Hand-over after the visit to the lab automation customer.

They run a 96-well thermocycler module on a pipetting robot. They need a deck caddy: a hand-carried cradle that hangs the module partly below the deck, in the place of three deck plates. They expect 600 a year.

**Module.** 245 x 172 x 170 mm, 8.4 kg. It stands on a centred moulded plinth, 222 x 129 mm and 6 mm high, which can be up to 1 mm undersize. It draws air through its sides. Hot air leaves the rear through a 140 x 55 mm grille that starts 20 mm above the underside. Two cables leave the left side, 25 mm up, and must not snag on the deck's edge.

**Robot.**
- The deck is two rails running front to back, with threaded lugs on their inner sides. The caddy may cover 330 x 275 mm.
- Two M4 x 10 deck screws, 238.5 mm apart and 53 mm behind the front edge, need 7 mm of thread in the lugs.
- There is 135 mm clear below the deck. The module's top may stand 85 mm above it, anything else 45 mm.
- The rear wall is 425 mm behind the front edge, with a vent 55 to 120 mm below the deck. Exhaust must be released within 60 mm of it, through at least 6,000 mm² all the way.

**Use.**
- Empty mass 2.5 kg at most.
- The module sags 0.5 mm at most and sits parallel to the deck within 0.2 mm.
- Lifting is proofed at 300 N. The plinth stays put under a 200 N sideways push. Parts that stick out take a 50 N knock.
- The module is fitted on a bench with the robot's 2.5 mm hex key. Nothing may come loose over the robot.
- It is wiped with water or 70% ethanol.

**Making.** Factory cost should stay under 280 euros. We are a machining and sheet-metal shop: special tooling is limited to 3,000 euros, and one fitter builds these with hand tools.

**Design reasoning**

**What the numbers ask for**

The module weighs 82 N. With a caddy of about 2.3 kg the lift is 105 N, so the 300 N proof governs strength. The module's top limit puts its seat at least 85 mm below the deck, and only 135 mm is free there. Left and right below are as seen from the front.

**1. Two plates on four posts**

The seat hangs 93.5 mm below the deck face, from a top plate that lies on the rails.
- A cradle milled from one block would start as 296 x 261 x 103.5 mm, or nearly 22 kg of aluminium. At 6 euros a kilo that is 130 euros before any cutting.
- A die casting breaks the tooling limit.
- A folded tub covers the side intakes, and its level would depend on several folds.

Two milled plates and four turned posts leave the sides open. The posts are faced to one length, 86 mm, and that sets the level.

**2. A base plate 4 mm thick**

Taken as a beam of full width, the base sags 5 × 82 × 241.5³ / (384 × 69,000 × 997) = 0.22 mm lengthwise. Bending across adds about 0.1 mm. At 3 mm thick the sum would be over 0.7 mm, which fails. The plate is 6061-T6, anodised against wiping. The ribs, rear stop and front lips are milled with it, 3.5 mm high with a 1.5 mm lead-in. They form a seat of 223 x 130 mm, 1 mm over the plinth each way.

**3. A U-shaped top plate**

The top plate is 296 x 261 x 6 mm, open at the front. Its 176 mm opening leaves 1.5 mm on the left of the clamped module and 2.5 mm on the right.

The right arm is 26.5 mm wide, so that its handle can stand clear of the module. In a 300 N lift the front right post pulls about 87 N. At the deck-screw seat, 43 mm away, that is 3,740 N mm on a section modulus of about 105 mm³, or 36 MPa. A 13 mm arm would see 150 MPa there. The bending peaks at the handle's rear screw: 87 × 202 - 81.5 × 142 = 6,000 N mm on about 130 mm³, or 46 MPa, against a yield of 240 MPa. The handle stands up to 23.5 mm outside the posts, which twists the arm: 163 × 23.5 / 270 = 14 MPa of shear.

The deck-screw seats are 4.5 mm deep, so an M4 x 10 screw reaches 8.5 mm into its lug. From the full 6 mm it would reach only 4 mm.

**4. Holding a plinth that varies**

A fixed pocket would rattle on a small plinth. Bare screws would press on moulded plastic with a 3 mm tip: 580 N on 7 mm² is 83 MPa. So two sliding anchors, 90 degrees apart, push with jaws 66 mm wide. The front one presses at about 3 MPa and pushes the plinth against the rear stop. The side one pushes it against the left ribs.

- **Force.** At 0.5 N m and a friction of 0.13, an M4 screw gives 500 / (0.111 + 0.13 × 5.7) = 587 N, taken as 580 N. Friction in the loaded guide keeps some of that from the jaw. The thread locks itself.
- **Guide.** Grooves in the anchor's ends ride on the edges of a cut-out in the base. Two tails run 24.5 mm in under the plate. With 0.1 mm of play the anchor cocks about 0.2 degrees.
- **Travel.** From clamped, the front anchor moves 2 mm out and 1.5 mm in, the side one 3 mm out and 3 mm in. Both inward figures cover the undersize plinth.
- **Captive.** A retaining ring behind the wall that the head pulls on makes the anchor follow the screw both ways. Two jammed nuts on the screw's tip stop the outward travel 1.5 mm past flush.

**5. Hot air to the rear vent**

A duct starts 1.5 mm behind the module and slopes down to an outlet 61 to 111 mm below the deck. The narrowest place is at the lower kink: 153 × 47 × cos 19° = about 6,800 mm².

A moulded duct breaks the tooling limit. In steel of the same gauge the duct would add nearly 0.5 kg and push the caddy past 2.5 kg. Two folded shells of 1.5 mm 5052-H32 are set by tenons and stitch welded. Tabs locate the duct on the top plate. Slots in the lower flange take up weld errors.

**6. Handles, cables and bench**

- **Handles.** The right handle lies nearer the module's centre and takes about 163 N of the 300 N. In 6 mm stainless rod, 163 × 142 / 8 / 21.2 = 136 MPa, against 205 MPa. A 5 mm rod would see about 236 MPa. On a 13 mm arm the right handle would stand only 5 mm from the module's side: just 11 mm of fingertip would get under a bar that carries about 60 N, and a loaded caddy could be dropped. On the wide arm it stands 21 mm away, so that fingers can curl up behind it. Its grip is to be tested with a loaded caddy.
- **Cable bracket.** A C of 2.5 mm steel. A 50 N knock at its top gives 50 × 48.3 / 16.7 = 145 MPa across the screw holes, against 235 MPa. A 2 mm sheet would save about 10 g but see 50 × 48.5 / 10.7 = 227 MPa, and it would bend where it runs thin: at 1.9 mm it sees 252 MPa.
- **Foot.** A folded steel channel 20 mm high. It keeps the anchors 12 mm and the duct 6.5 mm off the bench.

**Making 600 a year**

- **Plates:** milled on both sides from sawn plate, with inside corners to suit the cutters and the outline cut last. The base starts as 15 mm plate because threaded lugs stand 6 mm below it.
- **Anchors:** milled from 6061 bar. Both use the same grooves, bores and screw, which saves set-ups.
- **Posts and anchor screws:** turned from 303 stainless bar.
- **Handles:** 304 rod, bent, then tapped in the ends.
- **Duct, foot, bracket:** laser cut, folded and powder coated. No special dies.
- **Bought:** 22 M3 and M4 screws, two flange washers, two DIN 6799 rings and four thin M4 nuts.

**Order of assembly**

1. Slide the anchors into the base. Grease their screws and run them into the lugs.
2. Clip on the rings and jam the stop nuts, from below.
3. Screw on the foot, then the cable bracket.
4. Screw the posts to the base, holding them by their flats.
5. Weld and coat the duct. Screw the handles and the duct to the top plate.
6. Lower the top plate onto the posts and screw it down. Then fasten the duct's flange.
7. Run both anchors through their travel with a dummy module. Fixing screws get threadlocker.

**Check against the brief**

| Target | Verdict |
|---|---|
| Deck area 330 x 275 mm | met, 296 x 261 mm, reaching at most 137.3 mm to either side of the middle between the deck screws; the module stands 1.5 mm past its front edge and the duct runs on 86 mm behind it under the deck, so lowering the caddy in is to be tested |
| 135 mm below deck | met, 117.5 mm |
| Module top 85 mm, the rest 45 mm | met, 76.5 mm and 39 mm |
| Deck screws, 7 mm of thread | met, 8.5 mm |
| Open side intakes | met, open for 93.5 mm between seat and top plate but for the front posts and the cable bracket |
| Exhaust 6,000 mm², within 60 mm of the wall | met at the outlet, about 6,800 mm² and 43 mm; the leak at the mouth is open |
| Plinth 1 mm undersize | met, 1.5 and 3 mm of inward travel |
| Mass 2.5 kg | met, 2.3 kg |
| Sag 0.5 mm | to be tested; about 0.3 mm by estimate for the base alone, to which the top plate's arms add; their share on the rails must be worked out before release |
| Parallel within 0.2 mm | to be tested |
| Lift at 300 N | met by calculation, 46 MPa in the right arm and 136 MPa in its handle |
| 200 N push | to be tested; each post joint needs 720 N of preload, and M3 at 1 N m gives about 1,600 N, but the push also twists the narrower right arm, and high on the housing it can tip the module |
| 50 N knock | to be tested on the duct and on the bracket in 2.5 mm sheet, which sees 145 MPa |
| 2.5 mm key, bench use | met |
| Nothing loose over the robot | met while the stop nuts stay jammed and the fixing screws have threadlocker |
| Cables clear of the deck's edge | to be tested with real cables; plugged in, they can't follow the module down past the left arm's 1.5 mm gap, so the customer must say whether they unplug |
| Water and ethanol | met; bleach attacks the aluminium and must be rinsed off at once |
| Tooling 3,000 euros | not costed; no moulds or special dies |
| 280 euros | not costed; sawn plate, shared anchor features and folded sheet serve it, but tooling, parts and labour must be priced before release |
| One fitter, hand tools | to be tried on a first build; jamming the 2 mm stop nuts takes two thin 7 mm spanners |

Trade-offs I accept:
- The handles leave 27 mm for the fingers, and the right one 21 mm beside the module, which is tight in gloves, so the grip test must include them. In return the handles stay 6 mm below the pipettes' limit.
- Only 1.5 mm of plate lies under the deck screws' heads.
- The wall around the base screws' heads is 1 mm thick.
- The anchor sockets are 18 mm above the bench, so a straight driver is quicker than an L-key.

Still open:
- Only clamping friction holds the module down. Its weight alone withstands 200 N only up to 82 × 64.5 / 200 = 26 mm above the seat. The friction must be shown to hold higher up, or a hold-down added.
- The duct's mouth has no gasket, so some hot air can leak through the 1.5 mm gap, far from the rear wall. It needs a seal.

design.py (build123d, millimetres) builds the pieces and their assembly, and ends with product, the parts list, where each made piece names the folder of its shop programs. Its other words: bodies: what moves as one, the first standing still; joins: how the copies of a body hold; joints: a tree, each at 0 in the pose drawn; stops: copies that meet at the end of a range; couples: gears, screws, belts and cables; order: each copy with the way it comes from, and how far; show: about six seconds of the product at work; carries: the load of its use; yearly: how many are made in a year; spec: the ratings, loads, sizes and flows of such a product.

FILE: design.py
from build123d import *


# Heights; y = 0 is the middle of the module, +x its front
FOOT_H, BASE_T, RIB_H, POST_L, BOSS_H, TOP_T = 20, 4, 3.5, 86, 4, 6
SEAT_Z = FOOT_H + BASE_T
POST_Z = SEAT_Z + RIB_H
DECK_Z = POST_Z + POST_L + BOSS_H

# Screws
M3, M3_CORE, M3_CLEAR, M3_PITCH = 3, 2.5, 3.4, 0.5
M4, M4_CORE, M4_CLEAR, M4_PITCH = 4, 3.3, 4.5, 0.7
SINK_D, SINK_HEAD_D = 7, 6.72  # for ISO 10642 M3
SUNK = (SINK_D - SINK_HEAD_D) / 2
BOLT_L, BOLT_AF, BOLT_HEAD_H = 8, 5.5, 2  # ISO 4017 M3, for a spanner under the duct
CAP_L, CAP_D, CAP_H, CAP_AF = 10, 5.5, 3, 2.5  # ISO 4762 M3, under the posts
M3_CLOSE, CAP_BORE_D, CAP_BORE_DEPTH = 3.2, 6, 3.2
WASHER_D, WASHER_BORE, WASHER_T = 7, 3.2, 0.5  # ISO 7089 M3
TAP_DEPTH, CORE_DEPTH = 8, 10  # blind M3 holes

# Posts and handles
POST_D, FLATS_AF, FLATS_L, POST_CHAMFER = 8, 6, 10, 0.3
BASE_FRONT, BASE_REAR, BASE_LEFT, BASE_RIGHT = 125, -116, -97, 90
FRONT_POSTS = [(BASE_FRONT - POST_D / 2, y) for y in (-108, 93)]
REAR_POSTS = [(-120.5, y) for y in (BASE_LEFT + POST_D / 2, BASE_RIGHT - POST_D / 2)]
POSTS = FRONT_POSTS + REAR_POSTS
HANDLE_D, HANDLE_SPAN, HANDLE_H, HANDLE_R = 6, 142, 30, 8
HANDLES = [(-10, -131), (-10, 109.5)]  # the right one leaves 21 mm for fingers beside the module
HANDLE_HOLES = [(x + s * HANDLE_SPAN / 2, y) for x, y in HANDLES for s in (-1, 1)]

# Top plate
TOP_FRONT, TOP_REAR, TOP_LEFT, TOP_RIGHT, TOP_R = 131, -165, -146.5, 114.5, 3
OPENING_W, RELIEF_X, RELIEF_W = 176, -129, 120
TAB_X, TAB_SEAT_W, TAB_BOSS_L, TAB_BOSS_W, TAB_Y, TAB_SCREW_Z = -118, 147, 12, 10, 65, 1
DECK_SEAT_W, DECK_SEAT_DEPTH, DECK_EDGE, DECK_PITCH = 10, 4.5, 4.5, 238.5  # for M4 x 10 deck screws
DECK_HOLES = [(TOP_FRONT - 53, TOP_LEFT + DECK_EDGE + y) for y in (0, DECK_PITCH)]
SMALL_R, TOP_CHAMFER = 1.5, 0.5

# Base plate
EAR_R, CUT_R, WALL_R = 2.5, 3, 2.1
RIB_L, RIB_W, LEAD_IN, LIP_L, LIP_Y = 35, 3, 1.5, 18, 47
WALL_T, WALL_W, STOP_T, STOP_W = 6, 161, 15, 115
SEAT_REAR, SEAT_FRONT, SEAT_W = BASE_REAR + STOP_T, BASE_FRONT - RIB_W, 130  # between stop, lips and ribs
SEAT_PLAY = 1  # the module's plinth is this much shorter and narrower than the seat
RIBS = [(x, s * (SEAT_W + RIB_W) / 2) for x in (-76.5, 95.5) for s in (-1, 1)]
FLANGE_Y, FLANGE_SCREW_Z, SCOOP_L, SCOOP_W, SCOOP_DEPTH = 72, BASE_T + 1, 10, 4.2, 1
CUT_DEPTH, CUT_W, WINDOW_L, WINDOW_W = 14.5, 60, 11, 16
LUG_T, LUG_W, LUG_H = 6, 24, 6  # threaded lugs under the plate

# Anchors; x = 0 is the outer face, z = 0 the underside of the base
ANCHORS = [Location((BASE_FRONT, 0, 0)), Location((11, BASE_RIGHT, 0), (0, 0, 90))]  # flush with the base's edges
ANCHOR_W, ANCHOR_LOW, ANCHOR_HIGH, LIP_REACH, TONGUE_REACH, JAW_R = 66, -8, 8.3, 3.5, 24.5, 1
# Both stand clamped, inside flush: the jaws hold the plinth against the rear stop and the left ribs.
FRONT_INSET = BASE_FRONT - LIP_REACH - (SEAT_FRONT - SEAT_PLAY)
SIDE_INSET = BASE_RIGHT - TONGUE_REACH - (SEAT_W / 2 - SEAT_PLAY)
FRONT_SPARE, SIDE_SPARE, PAST_FLUSH = 1.5, 3, 1.5  # travel left for a smaller plinth, and to the outer stop
FRONT_WEB, SIDE_WEB = CUT_DEPTH - FRONT_INSET - FRONT_SPARE, CUT_DEPTH - SIDE_INSET - SIDE_SPARE
LIP_LEAD_IN = 1
GUIDE_PLAY = 0.1  # before anodising
WEB_W, WEB_TOP, GROOVE_LOW, GROOVE_W = CUT_W - GUIDE_PLAY, BASE_T - 0.2, -GUIDE_PLAY / 2, BASE_T + GUIDE_PLAY
TAIL_REACH, TAIL_W, TAIL_R = TONGUE_REACH, 6, 6.5  # two tails run under the base and keep the jaw from cocking
AXIS_Z, CBORE_D, CBORE_DEPTH = -2, 10, 4
BORE_D, THRUST_T, CLIP_ROOM_W, CLIP_ROOM_Z = 5.5, 2.5, 14, 2.9

# Anchor screw; z = 0 is under the head
HEAD_D, HEAD_H, HEAD_CHAMFER, KEY_AF = 9, 3, 0.3, 2.5  # for an ISO 2936 key
SOCKET_AF, SOCKET_DEPTH, SOCKET_MOUTH, CHIP_ROOM = KEY_AF + 0.05, 2.5, 3.1, 0.3
CLIP_D, CLIP_T, CLIP_GROOVE_D, CLIP_GROOVE_W, COLLAR_Z = 9, 0.7, 4, 0.75, -THRUST_T - 0.25  # DIN 6799
NECK_D, NECK_Z = 5, COLLAR_Z - CLIP_GROOVE_W - 1.2  # a neck, so that the groove is thicker than the thread's core
NUT_AF, NUT_T, STOP_Z = 7, 2, CBORE_DEPTH - CUT_DEPTH - LUG_T - PAST_FLUSH  # two ISO 4035 nuts, jammed together
TIP_CHAMFER = 0.5  # the outer nut is set flush with it
TIP_Z, THREAD_Z = STOP_Z - 2 * NUT_T - TIP_CHAMFER, NECK_Z - 1.5 * M4_PITCH

# Sheet pieces
SHEET_T, BEND_R, CORNER_R, SEAM = 1.5, 1.5, 2, 0.2
STEEL_T, STEEL_R = 2, 1.6  # foot
BRACKET_T, BRACKET_R = 2.5, 2.5  # cable bracket; 2 mm sheet that runs thin would bend at a knock
HALF_T, HALF_S, HALF_B = SHEET_T / 2, STEEL_T / 2, BRACKET_T / 2
FOOT_X, FOOT_L, FOOT_W, FOOT_FLANGE, FOOT_NOTCH_W, FOOT_NOTCH_Z = 9.5, 201, 172, 11.5, 72, 11  # flanges and notch
FOOT_HOLES = [(sx * 107, sy * 75.5) for sx in (-1, 1) for sy in (-1, 1)]
FOOT_LINE = [(s * x, z) for s in (-1, 1) for x, z in [
    (FOOT_L / 2 - HALF_S, HALF_S), (FOOT_L / 2 - HALF_S, FOOT_H - HALF_S), (FOOT_L / 2 + FOOT_FLANGE, FOOT_H - HALF_S)][::s]]
BRACKET_X, BRACKET_Y, BRACKET_W, BRACKET_H, BRACKET_PITCH = -103.5, -92, 25, 49.5, 16
BRACKET_TOE, BRACKET_BACK, BRACKET_LIP = 5.5, -33.5, 20
BRACKET_LINE = [(BRACKET_TOE, HALF_B), (BRACKET_BACK + HALF_B, HALF_B),
                (BRACKET_BACK + HALF_B, BRACKET_H - HALF_B), (BRACKET_BACK + BRACKET_LIP, BRACKET_H - HALF_B)]
BRACKET_HOLES = [(BRACKET_X + s * BRACKET_PITCH / 2, BRACKET_Y) for s in (-1, 1)]

# Duct; its origin is the middle of the mouth's lower edge
DUCT_X, DUCT_Z, DUCT_W, DUCT_L, MOUTH_H = -114, 38.5, 156, 137, 69.5
FLOOR_KINK, ROOF_KINK, OUTLET_KINK, OUTLET_Z, OUTLET_H = -15, -18, -106.5, -32, 50
INNER_W = DUCT_W - 2 * (SHEET_T + SEAM)
FLOOR_EDGE = [(-DUCT_L, OUTLET_Z), (OUTLET_KINK, OUTLET_Z), (FLOOR_KINK, 0), (0, 0)]
ROOF_EDGE = [(-DUCT_L, OUTLET_Z + OUTLET_H), (OUTLET_KINK, OUTLET_Z + OUTLET_H), (ROOF_KINK, MOUTH_H), (0, MOUTH_H)]
FLANGE_X, FLANGE_LOW = BASE_REAR - DUCT_X - HALF_T, FOOT_H - DUCT_Z
FLANGE_NECK_W, FLANGE_W, FLANGE_EAR_H = 144, 158, 11.5
SLOT_W, SLOT_L = 4, 6  # the tabs locate the duct; the flange's slots take up the weldment's errors
SLOT_Z = FLANGE_LOW + FLANGE_SCREW_Z + 0.5
FLOOR_LINE = [(x, z + HALF_T) for x, z in FLOOR_EDGE[:-1]] + [(FLANGE_X, HALF_T), (FLANGE_X, FLANGE_LOW)]
ROOF_LINE = [(x, z - HALF_T) for x, z in ROOF_EDGE]
TAB_MID, TAB_TOP, TAB_HOLE_Z = TAB_X - DUCT_X + HALF_T, DECK_Z + TOP_T - 0.5 - DUCT_Z, DECK_Z + TAB_SCREW_Z - DUCT_Z
TAB_LINE = ROOF_LINE[:-1] + [(TAB_MID, MOUTH_H - HALF_T), (TAB_MID, TAB_TOP)]
TAB_IN, TAB_NECK_W, TAB_W, TAB_HEAD_H = 58.5, 10, 12, 9
TENON_X, TENON_L, TENON_PLAY = -122, 8, 0.2  # tenons set the two shells for welding
MOUTH_TENON_X = -9.5
RELIEF, FOLD_DEPTH = 1.5, SHEET_T + BEND_R + 0.5  # corner reliefs: to each side of a kink, and from the outer faces
CREST_W, SLIT_W = DUCT_W - 2 * FOLD_DEPTH, 0.6
SLOPE = (Vector(ROOF_LINE[2]) - Vector(ROOF_LINE[1])).normalized()
HOOD_FOLD = [Vector(ROOF_LINE[1]) + SLOPE * RELIEF, Vector(ROOF_LINE[2]) - SLOPE * RELIEF]
OUTLET_FOLD = [Vector(FLOOR_LINE[0]), Vector(FLOOR_LINE[1]) - (RELIEF, 0)]

LOW = (Align.CENTER, Align.CENTER, Align.MIN)
HIGH = (Align.CENTER, Align.CENTER, Align.MAX)
BACK = (Align.MAX, Align.CENTER)
AHEAD = (Align.MIN, Align.CENTER)


def blind_m3():
    Hole(M3 / 2, TAP_DEPTH)
    Hole(M3_CORE / 2, CORE_DEPTH)


def folded(line, width, thickness=SHEET_T, radius=BEND_R):
    """A strip of sheet, bent along its middle line in the xz plane."""
    with BuildPart() as strip:
        with BuildSketch(Plane.XZ):
            with BuildLine():
                FilletPolyline(*line, radius=radius + thickness / 2)
            trace(line_width=thickness)
        extrude(amount=width / 2, both=True)
    return strip.part


def turned_edges(start, end, side):
    """One leg of a duct shell, with both edges bent toward side (1 up, -1 down) to carry the cheeks."""
    half, rise, middle, along = DUCT_W / 2 - HALF_T, side * (FOLD_DEPTH - HALF_T), (start + end) / 2, end - start
    channel = folded([(-half, rise), (-half, 0), (half, 0), (half, rise)], along.length)
    return Plane((middle.X, 0, middle.Y), x_dir=(0, 1, 0), z_dir=(-along.Y, 0, along.X)) * channel


def top_outline():
    with BuildSketch() as plan:
        with Locations((TOP_REAR, TOP_LEFT)):
            Rectangle(TOP_FRONT - TOP_REAR, TOP_RIGHT - TOP_LEFT, align=Align.MIN)
        for x, width, r in ((BASE_REAR, OPENING_W, TOP_R), (TAB_X, TAB_SEAT_W, WALL_R), (RELIEF_X, RELIEF_W, TOP_R)):
            with Locations((x, 0)):
                RectangleRounded(TOP_FRONT - TOP_REAR, width, r, align=AHEAD, mode=Mode.SUBTRACT)
        fillet([v for v in plan.vertices() if round(v.X, 3) in (TOP_FRONT, TOP_REAR)], TOP_R)
        fillet([v for v in plan.vertices() if (round(v.X, 3), round(abs(v.Y), 3)) == (TAB_X, RELIEF_W / 2)], SMALL_R)
    return plan.sketch


def top_bosses():
    with BuildSketch() as plan:
        with Locations(*[(TAB_X, s * (RELIEF_W + TAB_BOSS_W) / 2) for s in (-1, 1)]):
            RectangleRounded(TAB_BOSS_L, TAB_BOSS_W, SMALL_R, align=BACK)
        with Locations(*POSTS):
            Circle(POST_D / 2)
    return plan.sketch


def deck_seats():
    """The left seat is open to the plate's edge, the right one is a round pocket."""
    (x, left), right = DECK_HOLES
    with BuildSketch() as plan:
        SlotCenterPoint((x, left - DECK_EDGE / 2), (x, left), DECK_SEAT_W)
        with Locations((x, left - DECK_EDGE - DECK_SEAT_W / 2)):
            Rectangle(2 * DECK_SEAT_W, DECK_SEAT_W)
        fillet([v for v in plan.vertices() if abs(v.X - x) < DECK_SEAT_W - 1 and abs(v.Y - TOP_LEFT) < 0.01], 1)
        with Locations(right):
            Circle(DECK_SEAT_W / 2)
    return plan.sketch


def make_top_plate():
    outline, bosses, seats = top_outline(), top_bosses(), deck_seats()
    with BuildPart() as plate:
        extrude(outline, TOP_T)
        extrude(bosses, -BOSS_H)
        extrude(Pos(Z=TOP_T) * seats, -DECK_SEAT_DEPTH, mode=Mode.SUBTRACT)
        chamfer(plate.edges().group_by(Axis.Z)[-1], TOP_CHAMFER)
        with Locations(*DECK_HOLES):
            Hole(M4_CLEAR / 2)
        with Locations(Plane.XY.offset(TOP_T)), Locations(*POSTS):
            CounterSinkHole(M3_CLEAR / 2, SINK_D / 2, counter_sink_angle=90)
        with Locations(*[Location((x, y, 0), (180, 0, 0)) for x, y in HANDLE_HOLES]):
            CounterSinkHole(M3_CLEAR / 2, SINK_D / 2, counter_sink_angle=90)
        with Locations(Plane.YZ.offset(TAB_X)), GridLocations(2 * TAB_Y, 0, 2, 1), Locations((0, TAB_SCREW_Z)):
            blind_m3()
    return plate.part


def base_outline():
    with BuildSketch() as plan:
        with Locations((BASE_REAR, BASE_LEFT)):
            Rectangle(BASE_FRONT - BASE_REAR, BASE_RIGHT - BASE_LEFT, align=Align.MIN)
        ears = [((x, 0), (x, y)) for x, y in FRONT_POSTS] + [((0, y), (x, y)) for x, y in REAR_POSTS]
        for root, post in ears:
            SlotCenterPoint((Vector(root) + Vector(post)) / 2, post, POST_D)
        fillet([v for v in plan.vertices() if abs(v.X - BASE_REAR) < 0.01 or (v.Y in (BASE_LEFT, BASE_RIGHT) and v.X > 0)], EAR_R)
        with Locations(*ANCHORS):
            RectangleRounded(2 * CUT_DEPTH, CUT_W, CUT_R, mode=Mode.SUBTRACT)
            with Locations((-CUT_DEPTH - LUG_T, 0)):
                RectangleRounded(WINDOW_L, WINDOW_W, WALL_R, align=BACK, mode=Mode.SUBTRACT)
    return plan.sketch


def base_ribs():
    with BuildSketch() as plan:
        with Locations((BASE_REAR, 0)):
            Rectangle(WALL_T, WALL_W, align=AHEAD)
            Rectangle(STOP_T, STOP_W, align=AHEAD)
        fillet(plan.vertices(), WALL_R)
        with Locations(*RIBS):
            Rectangle(RIB_L, RIB_W)
        with Locations((BASE_FRONT, LIP_Y), (BASE_FRONT, -LIP_Y)):
            Rectangle(RIB_W, LIP_L, align=BACK)
    return plan.sketch


def base_seat():
    with BuildSketch() as plan, Locations((SEAT_REAR, 0)):
        Rectangle(SEAT_FRONT - SEAT_REAR, SEAT_W, align=AHEAD)
    return plan.sketch


def base_lugs():
    with BuildSketch() as plan:
        with Locations(*ANCHORS), Locations((-CUT_DEPTH, 0)):
            RectangleRounded(LUG_T, LUG_W, SMALL_R, align=BACK)
    return plan.sketch


def base_scoops():
    with BuildSketch() as plan:
        with Locations(*[(BASE_REAR + WALL_T + SCOOP_W / 2, s * FLANGE_Y) for s in (-1, 1)]):
            SlotOverall(SCOOP_L, SCOOP_W, rotation=90)
    return plan.sketch


def make_base_plate():
    outline, ribs, seat, lugs, scoops = base_outline(), base_ribs(), base_seat(), base_lugs(), base_scoops()
    with BuildPart() as plate:
        extrude(outline, BASE_T)
        extrude(Pos(Z=BASE_T) * ribs, RIB_H)
        extrude(Pos(Z=BASE_T + RIB_H - LEAD_IN) * seat, LEAD_IN, taper=-45, mode=Mode.SUBTRACT)
        with Locations(*POSTS):
            Cylinder(POST_D / 2, BASE_T + RIB_H, align=LOW)
        extrude(lugs, -LUG_H)
        extrude(Pos(Z=BASE_T) * scoops, -SCOOP_DEPTH, mode=Mode.SUBTRACT)
        with Locations(*[Location((x, y, 0), (180, 0, 0)) for x, y in POSTS]):
            CounterBoreHole(M3_CLOSE / 2, CAP_BORE_D / 2, CAP_BORE_DEPTH)
        with Locations((FOOT_X, 0)), Locations(*FOOT_HOLES):
            Hole(M3 / 2)
        with Locations(*BRACKET_HOLES):
            Hole(M4 / 2)
        with Locations(*ANCHORS), Locations(Location((-CUT_DEPTH, 0, AXIS_Z), (0, 90, 0))):
            Hole(M4 / 2, LUG_T)
        with Locations(*[Location((BASE_REAR, s * FLANGE_Y, FLANGE_SCREW_Z), (0, -90, 0)) for s in (-1, 1)]):
            Hole(M3 / 2, WALL_T)
    return plate.part


def make_post():
    with BuildPart() as post:
        Cylinder(POST_D / 2, POST_L, align=LOW)
        chamfer(post.edges().filter_by(GeomType.CIRCLE), POST_CHAMFER)
        with Locations(Location((0, 0, 0), (180, 0, 0)), (0, 0, POST_L)):
            with GridLocations(0, FLATS_AF + POST_D, 1, 2):
                Box(POST_D, POST_D, FLATS_L, align=HIGH, mode=Mode.SUBTRACT)
            blind_m3()
    return post.part


def make_handle():
    half = HANDLE_SPAN / 2
    with BuildPart() as handle:
        with BuildLine(Plane.XZ):
            FilletPolyline((-half, 0), (-half, HANDLE_H), (half, HANDLE_H), (half, 0), radius=HANDLE_R)
        with BuildSketch(), Locations((-half, 0)):
            Circle(HANDLE_D / 2)
        sweep()
        with Locations(*[Location((x, 0, 0), (180, 0, 0)) for x in (-half, half)]):
            blind_m3()
    return handle.part


def anchor_plans(reach, web_l):
    """Outlines of an anchor's body with its tails, its web and its jaw."""
    with BuildSketch() as body:
        RectangleRounded(TAIL_REACH, ANCHOR_W, JAW_R, align=BACK)
        with Locations((-web_l, 0)):
            RectangleRounded(2 * TAIL_REACH, ANCHOR_W - 2 * TAIL_W, TAIL_R, align=BACK, mode=Mode.SUBTRACT)
    with BuildSketch() as web:
        Rectangle(web_l, WEB_W, align=BACK)
        fillet(web.vertices().group_by(Axis.X)[0], CUT_R)
    with BuildSketch() as jaw:
        RectangleRounded(reach, ANCHOR_W, JAW_R, align=BACK)
    return body.sketch, web.sketch, jaw.sketch


def clip_room():
    with BuildSketch() as plan, Locations((-CBORE_DEPTH - THRUST_T, 0)):
        RectangleRounded(CLIP_ROOM_W, CLIP_ROOM_W, WALL_R, align=BACK)
    return plan.sketch


def make_anchor(reach, web_l):
    (body, web, jaw), room = anchor_plans(reach, web_l), clip_room()
    jaw_z = GROOVE_LOW + GROOVE_W
    with BuildPart() as anchor:
        extrude(Pos(Z=ANCHOR_LOW) * body, GROOVE_LOW - ANCHOR_LOW)
        extrude(Pos(Z=GROOVE_LOW) * web, GROOVE_W)
        extrude(Pos(Z=jaw_z) * jaw, ANCHOR_HIGH - jaw_z)
        if reach < web_l:  # behind a short lip the web lies just under the module's seat
            with Locations((-reach, 0, WEB_TOP)):
                Box(web_l, ANCHOR_W, GROOVE_W, align=(Align.MAX, Align.CENTER, Align.MIN), mode=Mode.SUBTRACT)
            with BuildSketch(Plane.XZ), Locations((-reach, ANCHOR_HIGH)):
                RegularPolygon(LIP_LEAD_IN, 4)
            extrude(amount=ANCHOR_W / 2, both=True, mode=Mode.SUBTRACT)
        extrude(Pos(Z=ANCHOR_LOW) * room, CLIP_ROOM_Z - ANCHOR_LOW, mode=Mode.SUBTRACT)
        with Locations(Plane.YZ), Locations((0, AXIS_Z)):
            CounterBoreHole(BORE_D / 2, CBORE_D / 2, CBORE_DEPTH, web_l)
    return anchor.part


def make_front_anchor():
    return make_anchor(LIP_REACH, FRONT_WEB)


def make_side_anchor():
    return make_anchor(TONGUE_REACH, SIDE_WEB)


SCREW_PROFILE = [(M4 / 2 - TIP_CHAMFER, TIP_Z), (M4 / 2, TIP_Z + TIP_CHAMFER), (M4 / 2, NECK_Z), (NECK_D / 2, NECK_Z), (NECK_D / 2, 0),
                 (HEAD_D / 2, 0), (HEAD_D / 2, HEAD_H - HEAD_CHAMFER), (HEAD_D / 2 - HEAD_CHAMFER, HEAD_H)]


def make_anchor_screw():
    with BuildPart() as screw:
        with BuildSketch(Plane.XZ):
            Polygon((0, TIP_Z), *SCREW_PROFILE, (0, HEAD_H), align=None)
            with Locations((CLIP_GROOVE_D / 2, COLLAR_Z)):
                Rectangle(NECK_D, CLIP_GROOVE_W, align=(Align.MIN, Align.MAX), mode=Mode.SUBTRACT)
        revolve(axis=Axis.Z)
        with Locations((0, 0, HEAD_H)):
            CounterSinkHole(SOCKET_AF / 2, SOCKET_MOUTH / 2, SOCKET_DEPTH + CHIP_ROOM, 90)
        with BuildSketch(Plane.XY.offset(HEAD_H)):
            RegularPolygon(SOCKET_AF / 2, 6, major_radius=False)
        extrude(amount=-SOCKET_DEPTH, mode=Mode.SUBTRACT)
    return screw.part


def make_foot():
    channel = folded(FOOT_LINE, FOOT_W, STEEL_T, STEEL_R)
    with BuildPart() as foot:
        add(channel)
        fillet([e for e in foot.edges().filter_by(Axis.Z) if abs(e.center().X) > FOOT_L / 2 + 1], CORNER_R)
        with BuildSketch(Plane.YZ), Locations((0, FOOT_NOTCH_Z)):  # room for the front anchor and its lug
            RectangleRounded(FOOT_NOTCH_W, FOOT_H, CORNER_R, align=(Align.CENTER, Align.MIN))
        extrude(amount=FOOT_L, mode=Mode.SUBTRACT)
        with Locations(*FOOT_HOLES):
            Hole(M3_CLEAR / 2)
    return foot.part


def make_cable_bracket():
    strip = folded(BRACKET_LINE, BRACKET_W, BRACKET_T, BRACKET_R)
    with BuildPart() as bracket:
        add(strip)
        fillet([e for e in bracket.edges().filter_by(Axis.Z) if e.center().X > BRACKET_BACK + BRACKET_LIP - 1], TOP_R)
        with GridLocations(0, BRACKET_PITCH, 1, 2):
            Hole(M4_CLEAR / 2)
    return bracket.part


def hood_cheek():
    """The side wall that is folded down from the duct's sloping roof, in x and z."""
    crest = Vector(ROOF_LINE[1]) - (0, (FOLD_DEPTH - HALF_T) / SLOPE.X)
    with BuildSketch() as plan:
        Polygon(*FLOOR_EDGE[1:], ROOF_EDGE[-1], crest + SLOPE * (MOUTH_H - crest.Y) / SLOPE.Y, crest, align=None)
        with Locations((MOUTH_TENON_X + (TENON_L + TENON_PLAY) / 2, 0)):  # the notch runs on past the floor's kink
            Rectangle(TENON_L + 2 * RELIEF, 2 * SHEET_T, align=BACK, mode=Mode.SUBTRACT)
    return plan.sketch


def outlet_cheek():
    """The side wall that is folded up from the duct's outlet, in x and z."""
    with BuildSketch() as plan:
        with Locations((-DUCT_L, OUTLET_Z + FOLD_DEPTH)):
            Rectangle(DUCT_L + OUTLET_KINK - SEAM, OUTLET_H - FOLD_DEPTH, align=Align.MIN)
        with Locations((TENON_X, OUTLET_Z + OUTLET_H)):
            Rectangle(TENON_L + TENON_PLAY, 2 * SHEET_T, mode=Mode.SUBTRACT)
        with Locations(ROOF_EDGE[1]):
            Rectangle(2 * RELIEF, 2 * FOLD_DEPTH, mode=Mode.SUBTRACT)
    return plan.sketch


def make_duct_floor():
    strip, wide, fold, cheek = folded(FLOOR_LINE, CREST_W), folded(FLOOR_LINE, INNER_W), turned_edges(*OUTLET_FOLD, 1), outlet_cheek()
    with BuildPart() as floor:
        add(wide)
        split(bisect_by=Plane.YZ.offset(OUTLET_KINK + RELIEF))
        add([strip, fold])
        for side in (-1, 1):
            extrude(Plane.XZ.offset(side * DUCT_W / 2) * cheek, SHEET_T, dir=(0, side, 0))
        with Locations((MOUTH_TENON_X, 0, 0)):
            Box(TENON_L, DUCT_W, SHEET_T, align=LOW)
        with Locations(*[(FLANGE_X - HALF_T - BEND_R, s * (FLANGE_NECK_W + TAB_W) / 2, 0) for s in (-1, 1)]):
            Box(TAB_W, TAB_W, MOUTH_H, align=(Align.MIN, Align.CENTER, Align.CENTER), mode=Mode.SUBTRACT)
        with BuildSketch(Plane.YZ.offset(FLANGE_X)), Locations((0, FLANGE_LOW)):
            RectangleRounded(FLANGE_W, FLANGE_EAR_H, CORNER_R, align=(Align.CENTER, Align.MIN))
        extrude(amount=HALF_T, both=True)
        with BuildSketch(Plane.YZ.offset(FLANGE_X)), Locations((-FLANGE_Y, SLOT_Z), (FLANGE_Y, SLOT_Z)):
            SlotOverall(SLOT_L, SLOT_W, rotation=90)
        extrude(amount=HALF_T, both=True, mode=Mode.SUBTRACT)
        with Locations((FLANGE_X, 0, FLANGE_LOW)):
            Box(SHEET_T, SLIT_W, -FLANGE_LOW - BEND_R, align=LOW, mode=Mode.SUBTRACT)
    return floor.part


def make_duct_roof():
    strip, neck, fold, cheek = folded(ROOF_LINE, CREST_W), folded(TAB_LINE, TAB_NECK_W), turned_edges(*HOOD_FOLD, -1), hood_cheek()
    neck_y = TAB_IN + TAB_NECK_W / 2
    with BuildPart() as roof:
        add([strip, fold])
        for side in (-1, 1):
            extrude(Plane.XZ.offset(side * DUCT_W / 2) * cheek, SHEET_T, dir=(0, side, 0))
        for start, end, z in ((-DUCT_L, OUTLET_KINK - RELIEF, OUTLET_Z + OUTLET_H), (ROOF_KINK + RELIEF, 0, MOUTH_H)):
            with Locations(((start + end) / 2, 0, z)):
                Box(end - start, INNER_W, SHEET_T, align=HIGH)
        with Locations((TENON_X, 0, OUTLET_Z + OUTLET_H)):
            Box(TENON_L, DUCT_W, SHEET_T, align=HIGH)
        with Locations((0, -neck_y, 0), (0, neck_y, 0)):
            with Locations((0, 0, MOUTH_H)):  # bend reliefs
                Box(2 * (BEND_R + SHEET_T - TAB_MID), TAB_NECK_W + 2 * SHEET_T, TAB_W, mode=Mode.SUBTRACT)
            add(neck)
        with Locations((TAB_MID, 0, TAB_TOP)):
            Box(SHEET_T, DUCT_W, TAB_HEAD_H / 2, align=HIGH, mode=Mode.SUBTRACT)
        with BuildSketch(Plane.YZ.offset(TAB_MID)):
            with Locations((0, TAB_TOP)), GridLocations(2 * TAB_IN + TAB_W, 0, 2, 1):
                RectangleRounded(TAB_W, TAB_HEAD_H, CORNER_R, align=(Align.CENTER, Align.MAX))
        extrude(amount=HALF_T, both=True)
        with Locations(Plane.YZ), Locations((-TAB_Y, TAB_HOLE_Z), (TAB_Y, TAB_HOLE_Z)):
            Hole(M3_CLEAR / 2)
    return roof.part


def make_sunk_screw(length):
    with BuildPart() as screw:
        Cylinder(M3 / 2, length, align=HIGH)
        Cone(M3 / 2, SINK_HEAD_D / 2, (SINK_HEAD_D - M3) / 2, align=HIGH)
        with BuildSketch():
            RegularPolygon(1, 6, major_radius=False)
        extrude(amount=-1.2, mode=Mode.SUBTRACT)
    return screw.part


def make_button_screw(d, length):
    rim, crown = (0.95 * d, 0.08 * d), (0.39 * d, 0.55 * d)
    with BuildPart() as screw:
        with BuildSketch(Plane.XZ):
            with BuildLine():
                Polyline(crown, (0, crown[1]), (0, -length), (d / 2, -length), (d / 2, 0), (rim[0], 0), rim)
                RadiusArc(crown, rim, d)
            make_face()
        revolve(axis=Axis.Z)
        with BuildSketch(Plane.XY.offset(crown[1])):
            RegularPolygon(d / 4 + 0.25, 6, major_radius=False)
        extrude(amount=-d / 3, mode=Mode.SUBTRACT)
    return screw.part


def make_base_screw():
    with BuildPart() as screw:
        Cylinder(M3 / 2, CAP_L, align=HIGH)
        Cylinder(CAP_D / 2, CAP_H, align=LOW)
        with BuildSketch(Plane.XY.offset(CAP_H)):
            RegularPolygon(CAP_AF / 2, 6, major_radius=False)
        extrude(amount=-CAP_H / 2, mode=Mode.SUBTRACT)
    return screw.part


def make_flange_screw():
    with BuildPart() as screw:
        Cylinder(M3 / 2, BOLT_L, align=HIGH)
        with BuildSketch():
            RegularPolygon(BOLT_AF / 2, 6, major_radius=False)
        extrude(amount=BOLT_HEAD_H)
    return screw.part


def make_flange_washer():
    with BuildPart() as washer:
        Cylinder(WASHER_D / 2, WASHER_T, align=LOW)
        Hole(WASHER_BORE / 2)
    return washer.part


def make_collar_clip():
    with BuildPart() as clip:
        with BuildSketch():
            Circle(CLIP_D / 2)
            Circle(CLIP_GROOVE_D / 2, mode=Mode.SUBTRACT)
            Rectangle(CLIP_D, 0.85 * CLIP_GROOVE_D, align=AHEAD, mode=Mode.SUBTRACT)
        extrude(amount=CLIP_T)
    return clip.part


def make_stop_nut():
    with BuildPart() as nut:
        with BuildSketch():
            RegularPolygon(NUT_AF / 2, 6, major_radius=False)
            Circle(M4 / 2, mode=Mode.SUBTRACT)
        extrude(amount=NUT_T)
    return nut.part


if __name__ == "__main__":
    post, handle, anchor_screw = make_post(), make_handle(), make_anchor_screw()
    long_sunk, short_sunk, base_screw = make_sunk_screw(16), make_sunk_screw(12), make_base_screw()
    small_button, bracket_screw = make_button_screw(M3, 6), make_button_screw(M4, 6)
    collar_clip, stop_nut = make_collar_clip(), make_stop_nut()
    front, side = [place * Pos(-inset, 0, FOOT_H) for place, inset in zip(ANCHORS, (FRONT_INSET, SIDE_INSET))]
    spindles = [place * Location((-CBORE_DEPTH, 0, AXIS_Z), (0, 90, 0)) for place in (front, side)]
    flange_screw, flange_washer = make_flange_screw(), make_flange_washer()
    flange_seats = [Location((BASE_REAR - SHEET_T, s * FLANGE_Y, FOOT_H + FLANGE_SCREW_Z), (0, -90, 0)) for s in (-1, 1)]
    duct, upward = Pos(DUCT_X, 0, DUCT_Z), Rot(180, 0, 0)
    assembly = Compound(children=[
        Pos(Z=FOOT_H) * make_base_plate(),  # Base plate-1
        Pos(Z=DECK_Z) * make_top_plate(),  # Top plate-1
        *[Pos(x, y, POST_Z) * post for x, y in POSTS],  # Post
        *[Pos(x, y, DECK_Z + TOP_T) * handle for x, y in HANDLES],  # Handle
        front * make_front_anchor(),  # Front anchor-1
        side * make_side_anchor(),  # Side anchor-1
        *[place * anchor_screw for place in spindles],  # Anchor screw
        *[place * Location((0, 0, COLLAR_Z - CLIP_T), (0, 0, 180)) * collar_clip for place in spindles],  # Collar clip
        *[place * Location((0, 0, STOP_Z - n * NUT_T), (0, 0, 30 * n)) * stop_nut for n in (1, 2) for place in spindles],  # Stop nut
        Pos(X=FOOT_X) * make_foot(),  # Foot-1
        Location((BRACKET_X, BRACKET_Y, SEAT_Z), (0, 0, 90)) * make_cable_bracket(),  # Cable bracket-1
        duct * make_duct_floor(),  # Duct floor-1
        duct * make_duct_roof(),  # Duct roof-1
        *[Pos(x, y, DECK_Z + TOP_T - SUNK) * long_sunk for x, y in POSTS],  # Top screw
        *[Pos(x, y, FOOT_H + CAP_BORE_DEPTH) * upward * base_screw for x, y in POSTS],  # Base screw
        *[Pos(x, y, DECK_Z + SUNK) * upward * short_sunk for x, y in HANDLE_HOLES],  # Handle screw
        *[Pos(FOOT_X + x, y, FOOT_H - STEEL_T) * upward * small_button for x, y in FOOT_HOLES],  # Foot screw
        *[Pos(x, y, SEAT_Z + BRACKET_T) * bracket_screw for x, y in BRACKET_HOLES],  # Bracket screw
        *[place * flange_washer for place in flange_seats],  # Flange washer
        *[place * Pos(Z=WASHER_T) * flange_screw for place in flange_seats],  # Flange screw
        *[Location((TAB_X + SHEET_T, s * TAB_Y, DECK_Z + TAB_SCREW_Z), (0, 90, 0)) * small_button for s in (-1, 1)],  # Tab screw
    ])


def copies(name, count):
    return [f"{name}-{n + 1}" for n in range(count)]


def put(names, way, travel):
    return {"put": names, "from": way, "travel": travel}


def turns(travel):
    return 360 * travel / M4_PITCH


def turn_anchor(verb, clamp, curve, *load):
    n, name, way, at, inward, outward = clamp
    return {"act": f"{verb} {name.lower()} anchor with a {KEY_AF} hex key", "joint": f"{name} screw", "from": curve[0][0], "to": curve[-1][0],
            "grip": f"Anchor screw-{n}", "at": at, "hold": "Base plate-1", "curve": curve, "source": "worked",
            "by": [[f"Anchor screw-{n}", "Base plate-1"], [f"{name} anchor-1", "Base plate-1"], "grease", *load]}


UP, DOWN, FRONT, REAR, RIGHT = [0, 0, 1], [0, 0, -1], [1, 0, 0], [-1, 0, 0], [0, 1, 0]
CLAMPS = [(n, name, way, list((place * Pos(HEAD_H - CBORE_DEPTH - inset, 0, FOOT_H + AXIS_Z)).position), spare, inset + PAST_FLUSH)
          for n, name, way, place, inset, spare in ((1, "Front", FRONT, ANCHORS[0], FRONT_INSET, FRONT_SPARE),
                                                    (2, "Side", RIGHT, ANCHORS[1], SIDE_INSET, SIDE_SPARE))]
OPEN = {name: turns(outward) for n, name, way, at, inward, outward in CLAMPS}
MODULE_N, LOADED_N, PROOF_N, KNOCK_N = 82, 105, 300, 50
CLAMP_N, CLAMP_NMM, RELEASE_NMM, FREE_NMM, WIND_UP = 580, 500, 360, 10, 60  # the jaw's force at the key's torque, greased; degrees to tight
MACHINED = {"material": "aluminium 6061-T6", "finish": "aluminium"}
BLACK_STEEL = {"material": "mild steel S235", "finish": "black paint"}  # powder coat, as on the duct
BLACK_OXIDE = {"finish": "blackened steel"}  # black-oxided stainless steel
BLACK_SHEET = {"material": "aluminium 5052-H32", "finish": "black paint"}

product = {
    "name": "Deck caddy for a thermocycler module",
    "yearly": 600,
    "pieces": {
        "Base plate": {"folder": "base_plate", **MACHINED, "threads": [
            {"male": False, "d": M4, "pitch": M4_PITCH, "from": (place * Pos(-CUT_DEPTH, 0, AXIS_Z)).position,
             "to": (place * Pos(-CUT_DEPTH - LUG_T, 0, AXIS_Z)).position} for place in ANCHORS]},
        "Top plate": {"folder": "top_plate", **MACHINED},
        "Front anchor": {"folder": "front_anchor", **MACHINED},
        "Side anchor": {"folder": "side_anchor", **MACHINED},
        "Post": {"folder": "post", "material": "stainless steel 303", "finish": "stainless steel"},
        "Handle": {"folder": "handle", "material": "stainless steel 304", "finish": "stainless steel"},
        "Anchor screw": {"folder": "anchor_screw", "material": "stainless steel 303", "finish": "stainless steel", "threads": [
            {"male": True, "d": M4, "pitch": M4_PITCH, "from": [0, 0, TIP_Z], "to": [0, 0, THREAD_Z]}]},
        "Foot": {"folder": "foot", **BLACK_STEEL},
        "Cable bracket": {"folder": "cable_bracket", **BLACK_STEEL},
        "Duct floor": {"folder": "duct_floor", **BLACK_SHEET},
        "Duct roof": {"folder": "duct_roof", **BLACK_SHEET},
        "Collar clip": {"bought": "DIN6799 4", **BLACK_OXIDE},
        "Stop nut": {"bought": "ISO4035 M4", **BLACK_OXIDE},
        "Top screw": {"bought": "ISO10642 M3x16", "finish": "stainless steel"},
        "Base screw": {"bought": "ISO4762 M3x10", "finish": "stainless steel"},
        "Handle screw": {"bought": "ISO10642 M3x12", "finish": "stainless steel"},
        "Foot screw": {"bought": "ISO7380 M3x6", **BLACK_OXIDE},
        "Bracket screw": {"bought": "ISO7380 M4x6", **BLACK_OXIDE},
        "Flange screw": {"bought": "ISO4017 M3x8", **BLACK_OXIDE},
        "Flange washer": {"bought": "ISO7089 M3", **BLACK_OXIDE},
        "Tab screw": {"bought": "ISO7380 M3x6", **BLACK_OXIDE},
    },
    "bodies": {"frame": ["Base plate-1"],
               **{f"{name} anchor": [f"{name} anchor-1"] for n, name, *_ in CLAMPS},
               **{f"{name} screw": [f"Anchor screw-{n}", f"Collar clip-{n}", f"Stop nut-{n}", f"Stop nut-{n + 2}"] for n, name, *_ in CLAMPS}},
    "joins": [["Duct roof-1", "Duct floor-1", "weld"]],  # TIG, stitched and dressed
    "joints": [joint for n, name, way, at, inward, outward in CLAMPS for joint in (
        {"name": f"{name} anchor", "type": "slide", "on": "frame", "moves": f"{name} anchor", "at": at, "axis": way,
         "range": [-inward, outward]},
        {"name": f"{name} screw", "type": "hinge", "on": f"{name} anchor", "moves": f"{name} screw", "at": at, "axis": way,
         "range": [turns(-inward), turns(outward)]})],
    # Each screw turns in its anchor and runs in the thread of the base's lug.
    "couples": [{"follows": f"{name} anchor", "drive": f"{name} screw", "ratio": M4_PITCH / 360,
                 "between": ["Base plate-1", f"Anchor screw-{n}"]} for n, name, *_ in CLAMPS],
    "stops": [stop for n, name, way, at, inward, outward in CLAMPS for stop in (
        {"joint": f"{name} anchor", "at": -inward, "between": [f"{name} anchor-1", "Base plate-1"]},
        {"joint": f"{name} anchor", "at": outward, "between": [f"Stop nut-{n}", "Base plate-1"]})],
    "order": [  # anchor screws and guides are greased; the stop nuts are jammed at 1.5 N m; fixing screws go in with threadlocker
        {"put": ["Base plate-1"]},
        *[step for n, name, way, *_ in CLAMPS for step in (
            put([f"{name} anchor-1"], way, 30), put([f"Anchor screw-{n}"], way, 30),
            put([f"Collar clip-{n}"], DOWN, 15),
            *[{"put": [f"Stop nut-{n + 2 * k}"], "path": [[(TIP_Z - STOP_Z + k * NUT_T - 0.3) * a for a in way], [0, 0, -15]]} for k in (0, 1)])],
        put(["Foot-1"], DOWN, 20), put(copies("Foot screw", 4), DOWN, 25),
        put(["Cable bracket-1"], UP, 20), put(copies("Bracket screw", 2), UP, 15),
        put(copies("Post", 4), UP, 20), put(copies("Base screw", 4), DOWN, 20),
        {"group": "duct", "steps": [{"put": ["Duct floor-1"]}, put(["Duct roof-1"], UP, 90)]},
        {"group": "top", "steps": [{"put": ["Top plate-1"]}, put(copies("Handle", 2), UP, 20), put(copies("Handle screw", 4), DOWN, 20),
                                   put(["@duct"], DOWN, 20), put(copies("Tab screw", 2), FRONT, 15)]},
        put(["@top"], UP, 120), put(copies("Top screw", 4), UP, 20),
        put(copies("Flange washer", 2), REAR, 12), put(copies("Flange screw", 2), REAR, 12),
    ],
    "show": [{"move": {"Front screw": OPEN["Front"]}, "seconds": 1.5}, {"move": {"Side screw": OPEN["Side"]}, "seconds": 1.5},
             {"move": {"Front screw": 0}, "seconds": 1.5}, {"move": {"Side screw": 0}, "seconds": 1.5}],
    "carries": [{"on": ["Base plate-1"], "newtons": MODULE_N}],
    "spec": {
        "grams": 2300, "meets": ["water", "ethanol"], "range_c": [2, 40],
        "mates": [], "wetted": [],
        "work": [{"drive": f"{name} screw", "by": "hand", "out": f"{name} anchor", "travel": inward + outward, "newtons": CLAMP_N}
                 for n, name, way, at, inward, outward in CLAMPS],
        "loads": [{"on": "Base plate-1", "newtons": PROOF_N, "way": DOWN},
                  *[{"joint": f"{name} screw", "newton_metres": 2 * CLAMP_NMM / 1000} for name in OPEN],  # tightened twice too hard
                  *[{"on": copy, "newtons": PROOF_N / 2, "way": UP} for copy in copies("Handle", 2)],
                  {"on": "Cable bracket-1", "newtons": KNOCK_N, "way": RIGHT, "at": [BRACKET_X, BRACKET_Y + BRACKET_BACK, SEAT_Z + BRACKET_H - 5]},
                  {"on": "Duct floor-1", "newtons": KNOCK_N, "way": UP, "at": [DUCT_X + TENON_X, -DUCT_W / 2, DUCT_Z + OUTLET_Z]}],
        "flows": [{"of": "air", "bar": 0.001, "in": [DUCT_X + FLOOR_KINK, 0, DUCT_Z + MOUTH_H / 2],
                   "out": [DUCT_X - DUCT_L + 5, 0, DUCT_Z + OUTLET_Z + OUTLET_H / 2], "bore": 40}],  # a rectangle, 153 x 44 at its narrowest
        "acts": [
            *[turn_anchor("open", clamp, [[0, FREE_NMM], [out - 30, FREE_NMM], [out, 100]]) for clamp, out in zip(CLAMPS, OPEN.values())],
            {"act": "load module", "mate": "thermocycler module", "hold": "Base plate-1", "by": ["weight of the module"],
             "curve": [[0, -MODULE_N], [DECK_Z + TOP_T - SEAT_Z, -MODULE_N]], "source": "worked"},
            *[turn_anchor("clamp", clamp, [[out, FREE_NMM], [WIND_UP, FREE_NMM], [0, CLAMP_NMM]], "the module against its stops")
              for clamp, out in zip(CLAMPS, OPEN.values())],
            {"act": "lift", "mate": "robot deck", "grip": "Handle-1", "at": [*HANDLES[0], DECK_Z + TOP_T + HANDLE_H],
             "by": ["weight of caddy and module"], "curve": [[0, LOADED_N], [DECK_Z, LOADED_N]], "source": "worked"},
            *[turn_anchor("release", clamp, [[0, RELEASE_NMM], [WIND_UP, FREE_NMM], [out, FREE_NMM]], "the module against its stops")
              for clamp, out in zip(CLAMPS, OPEN.values())],
        ],
    },
}
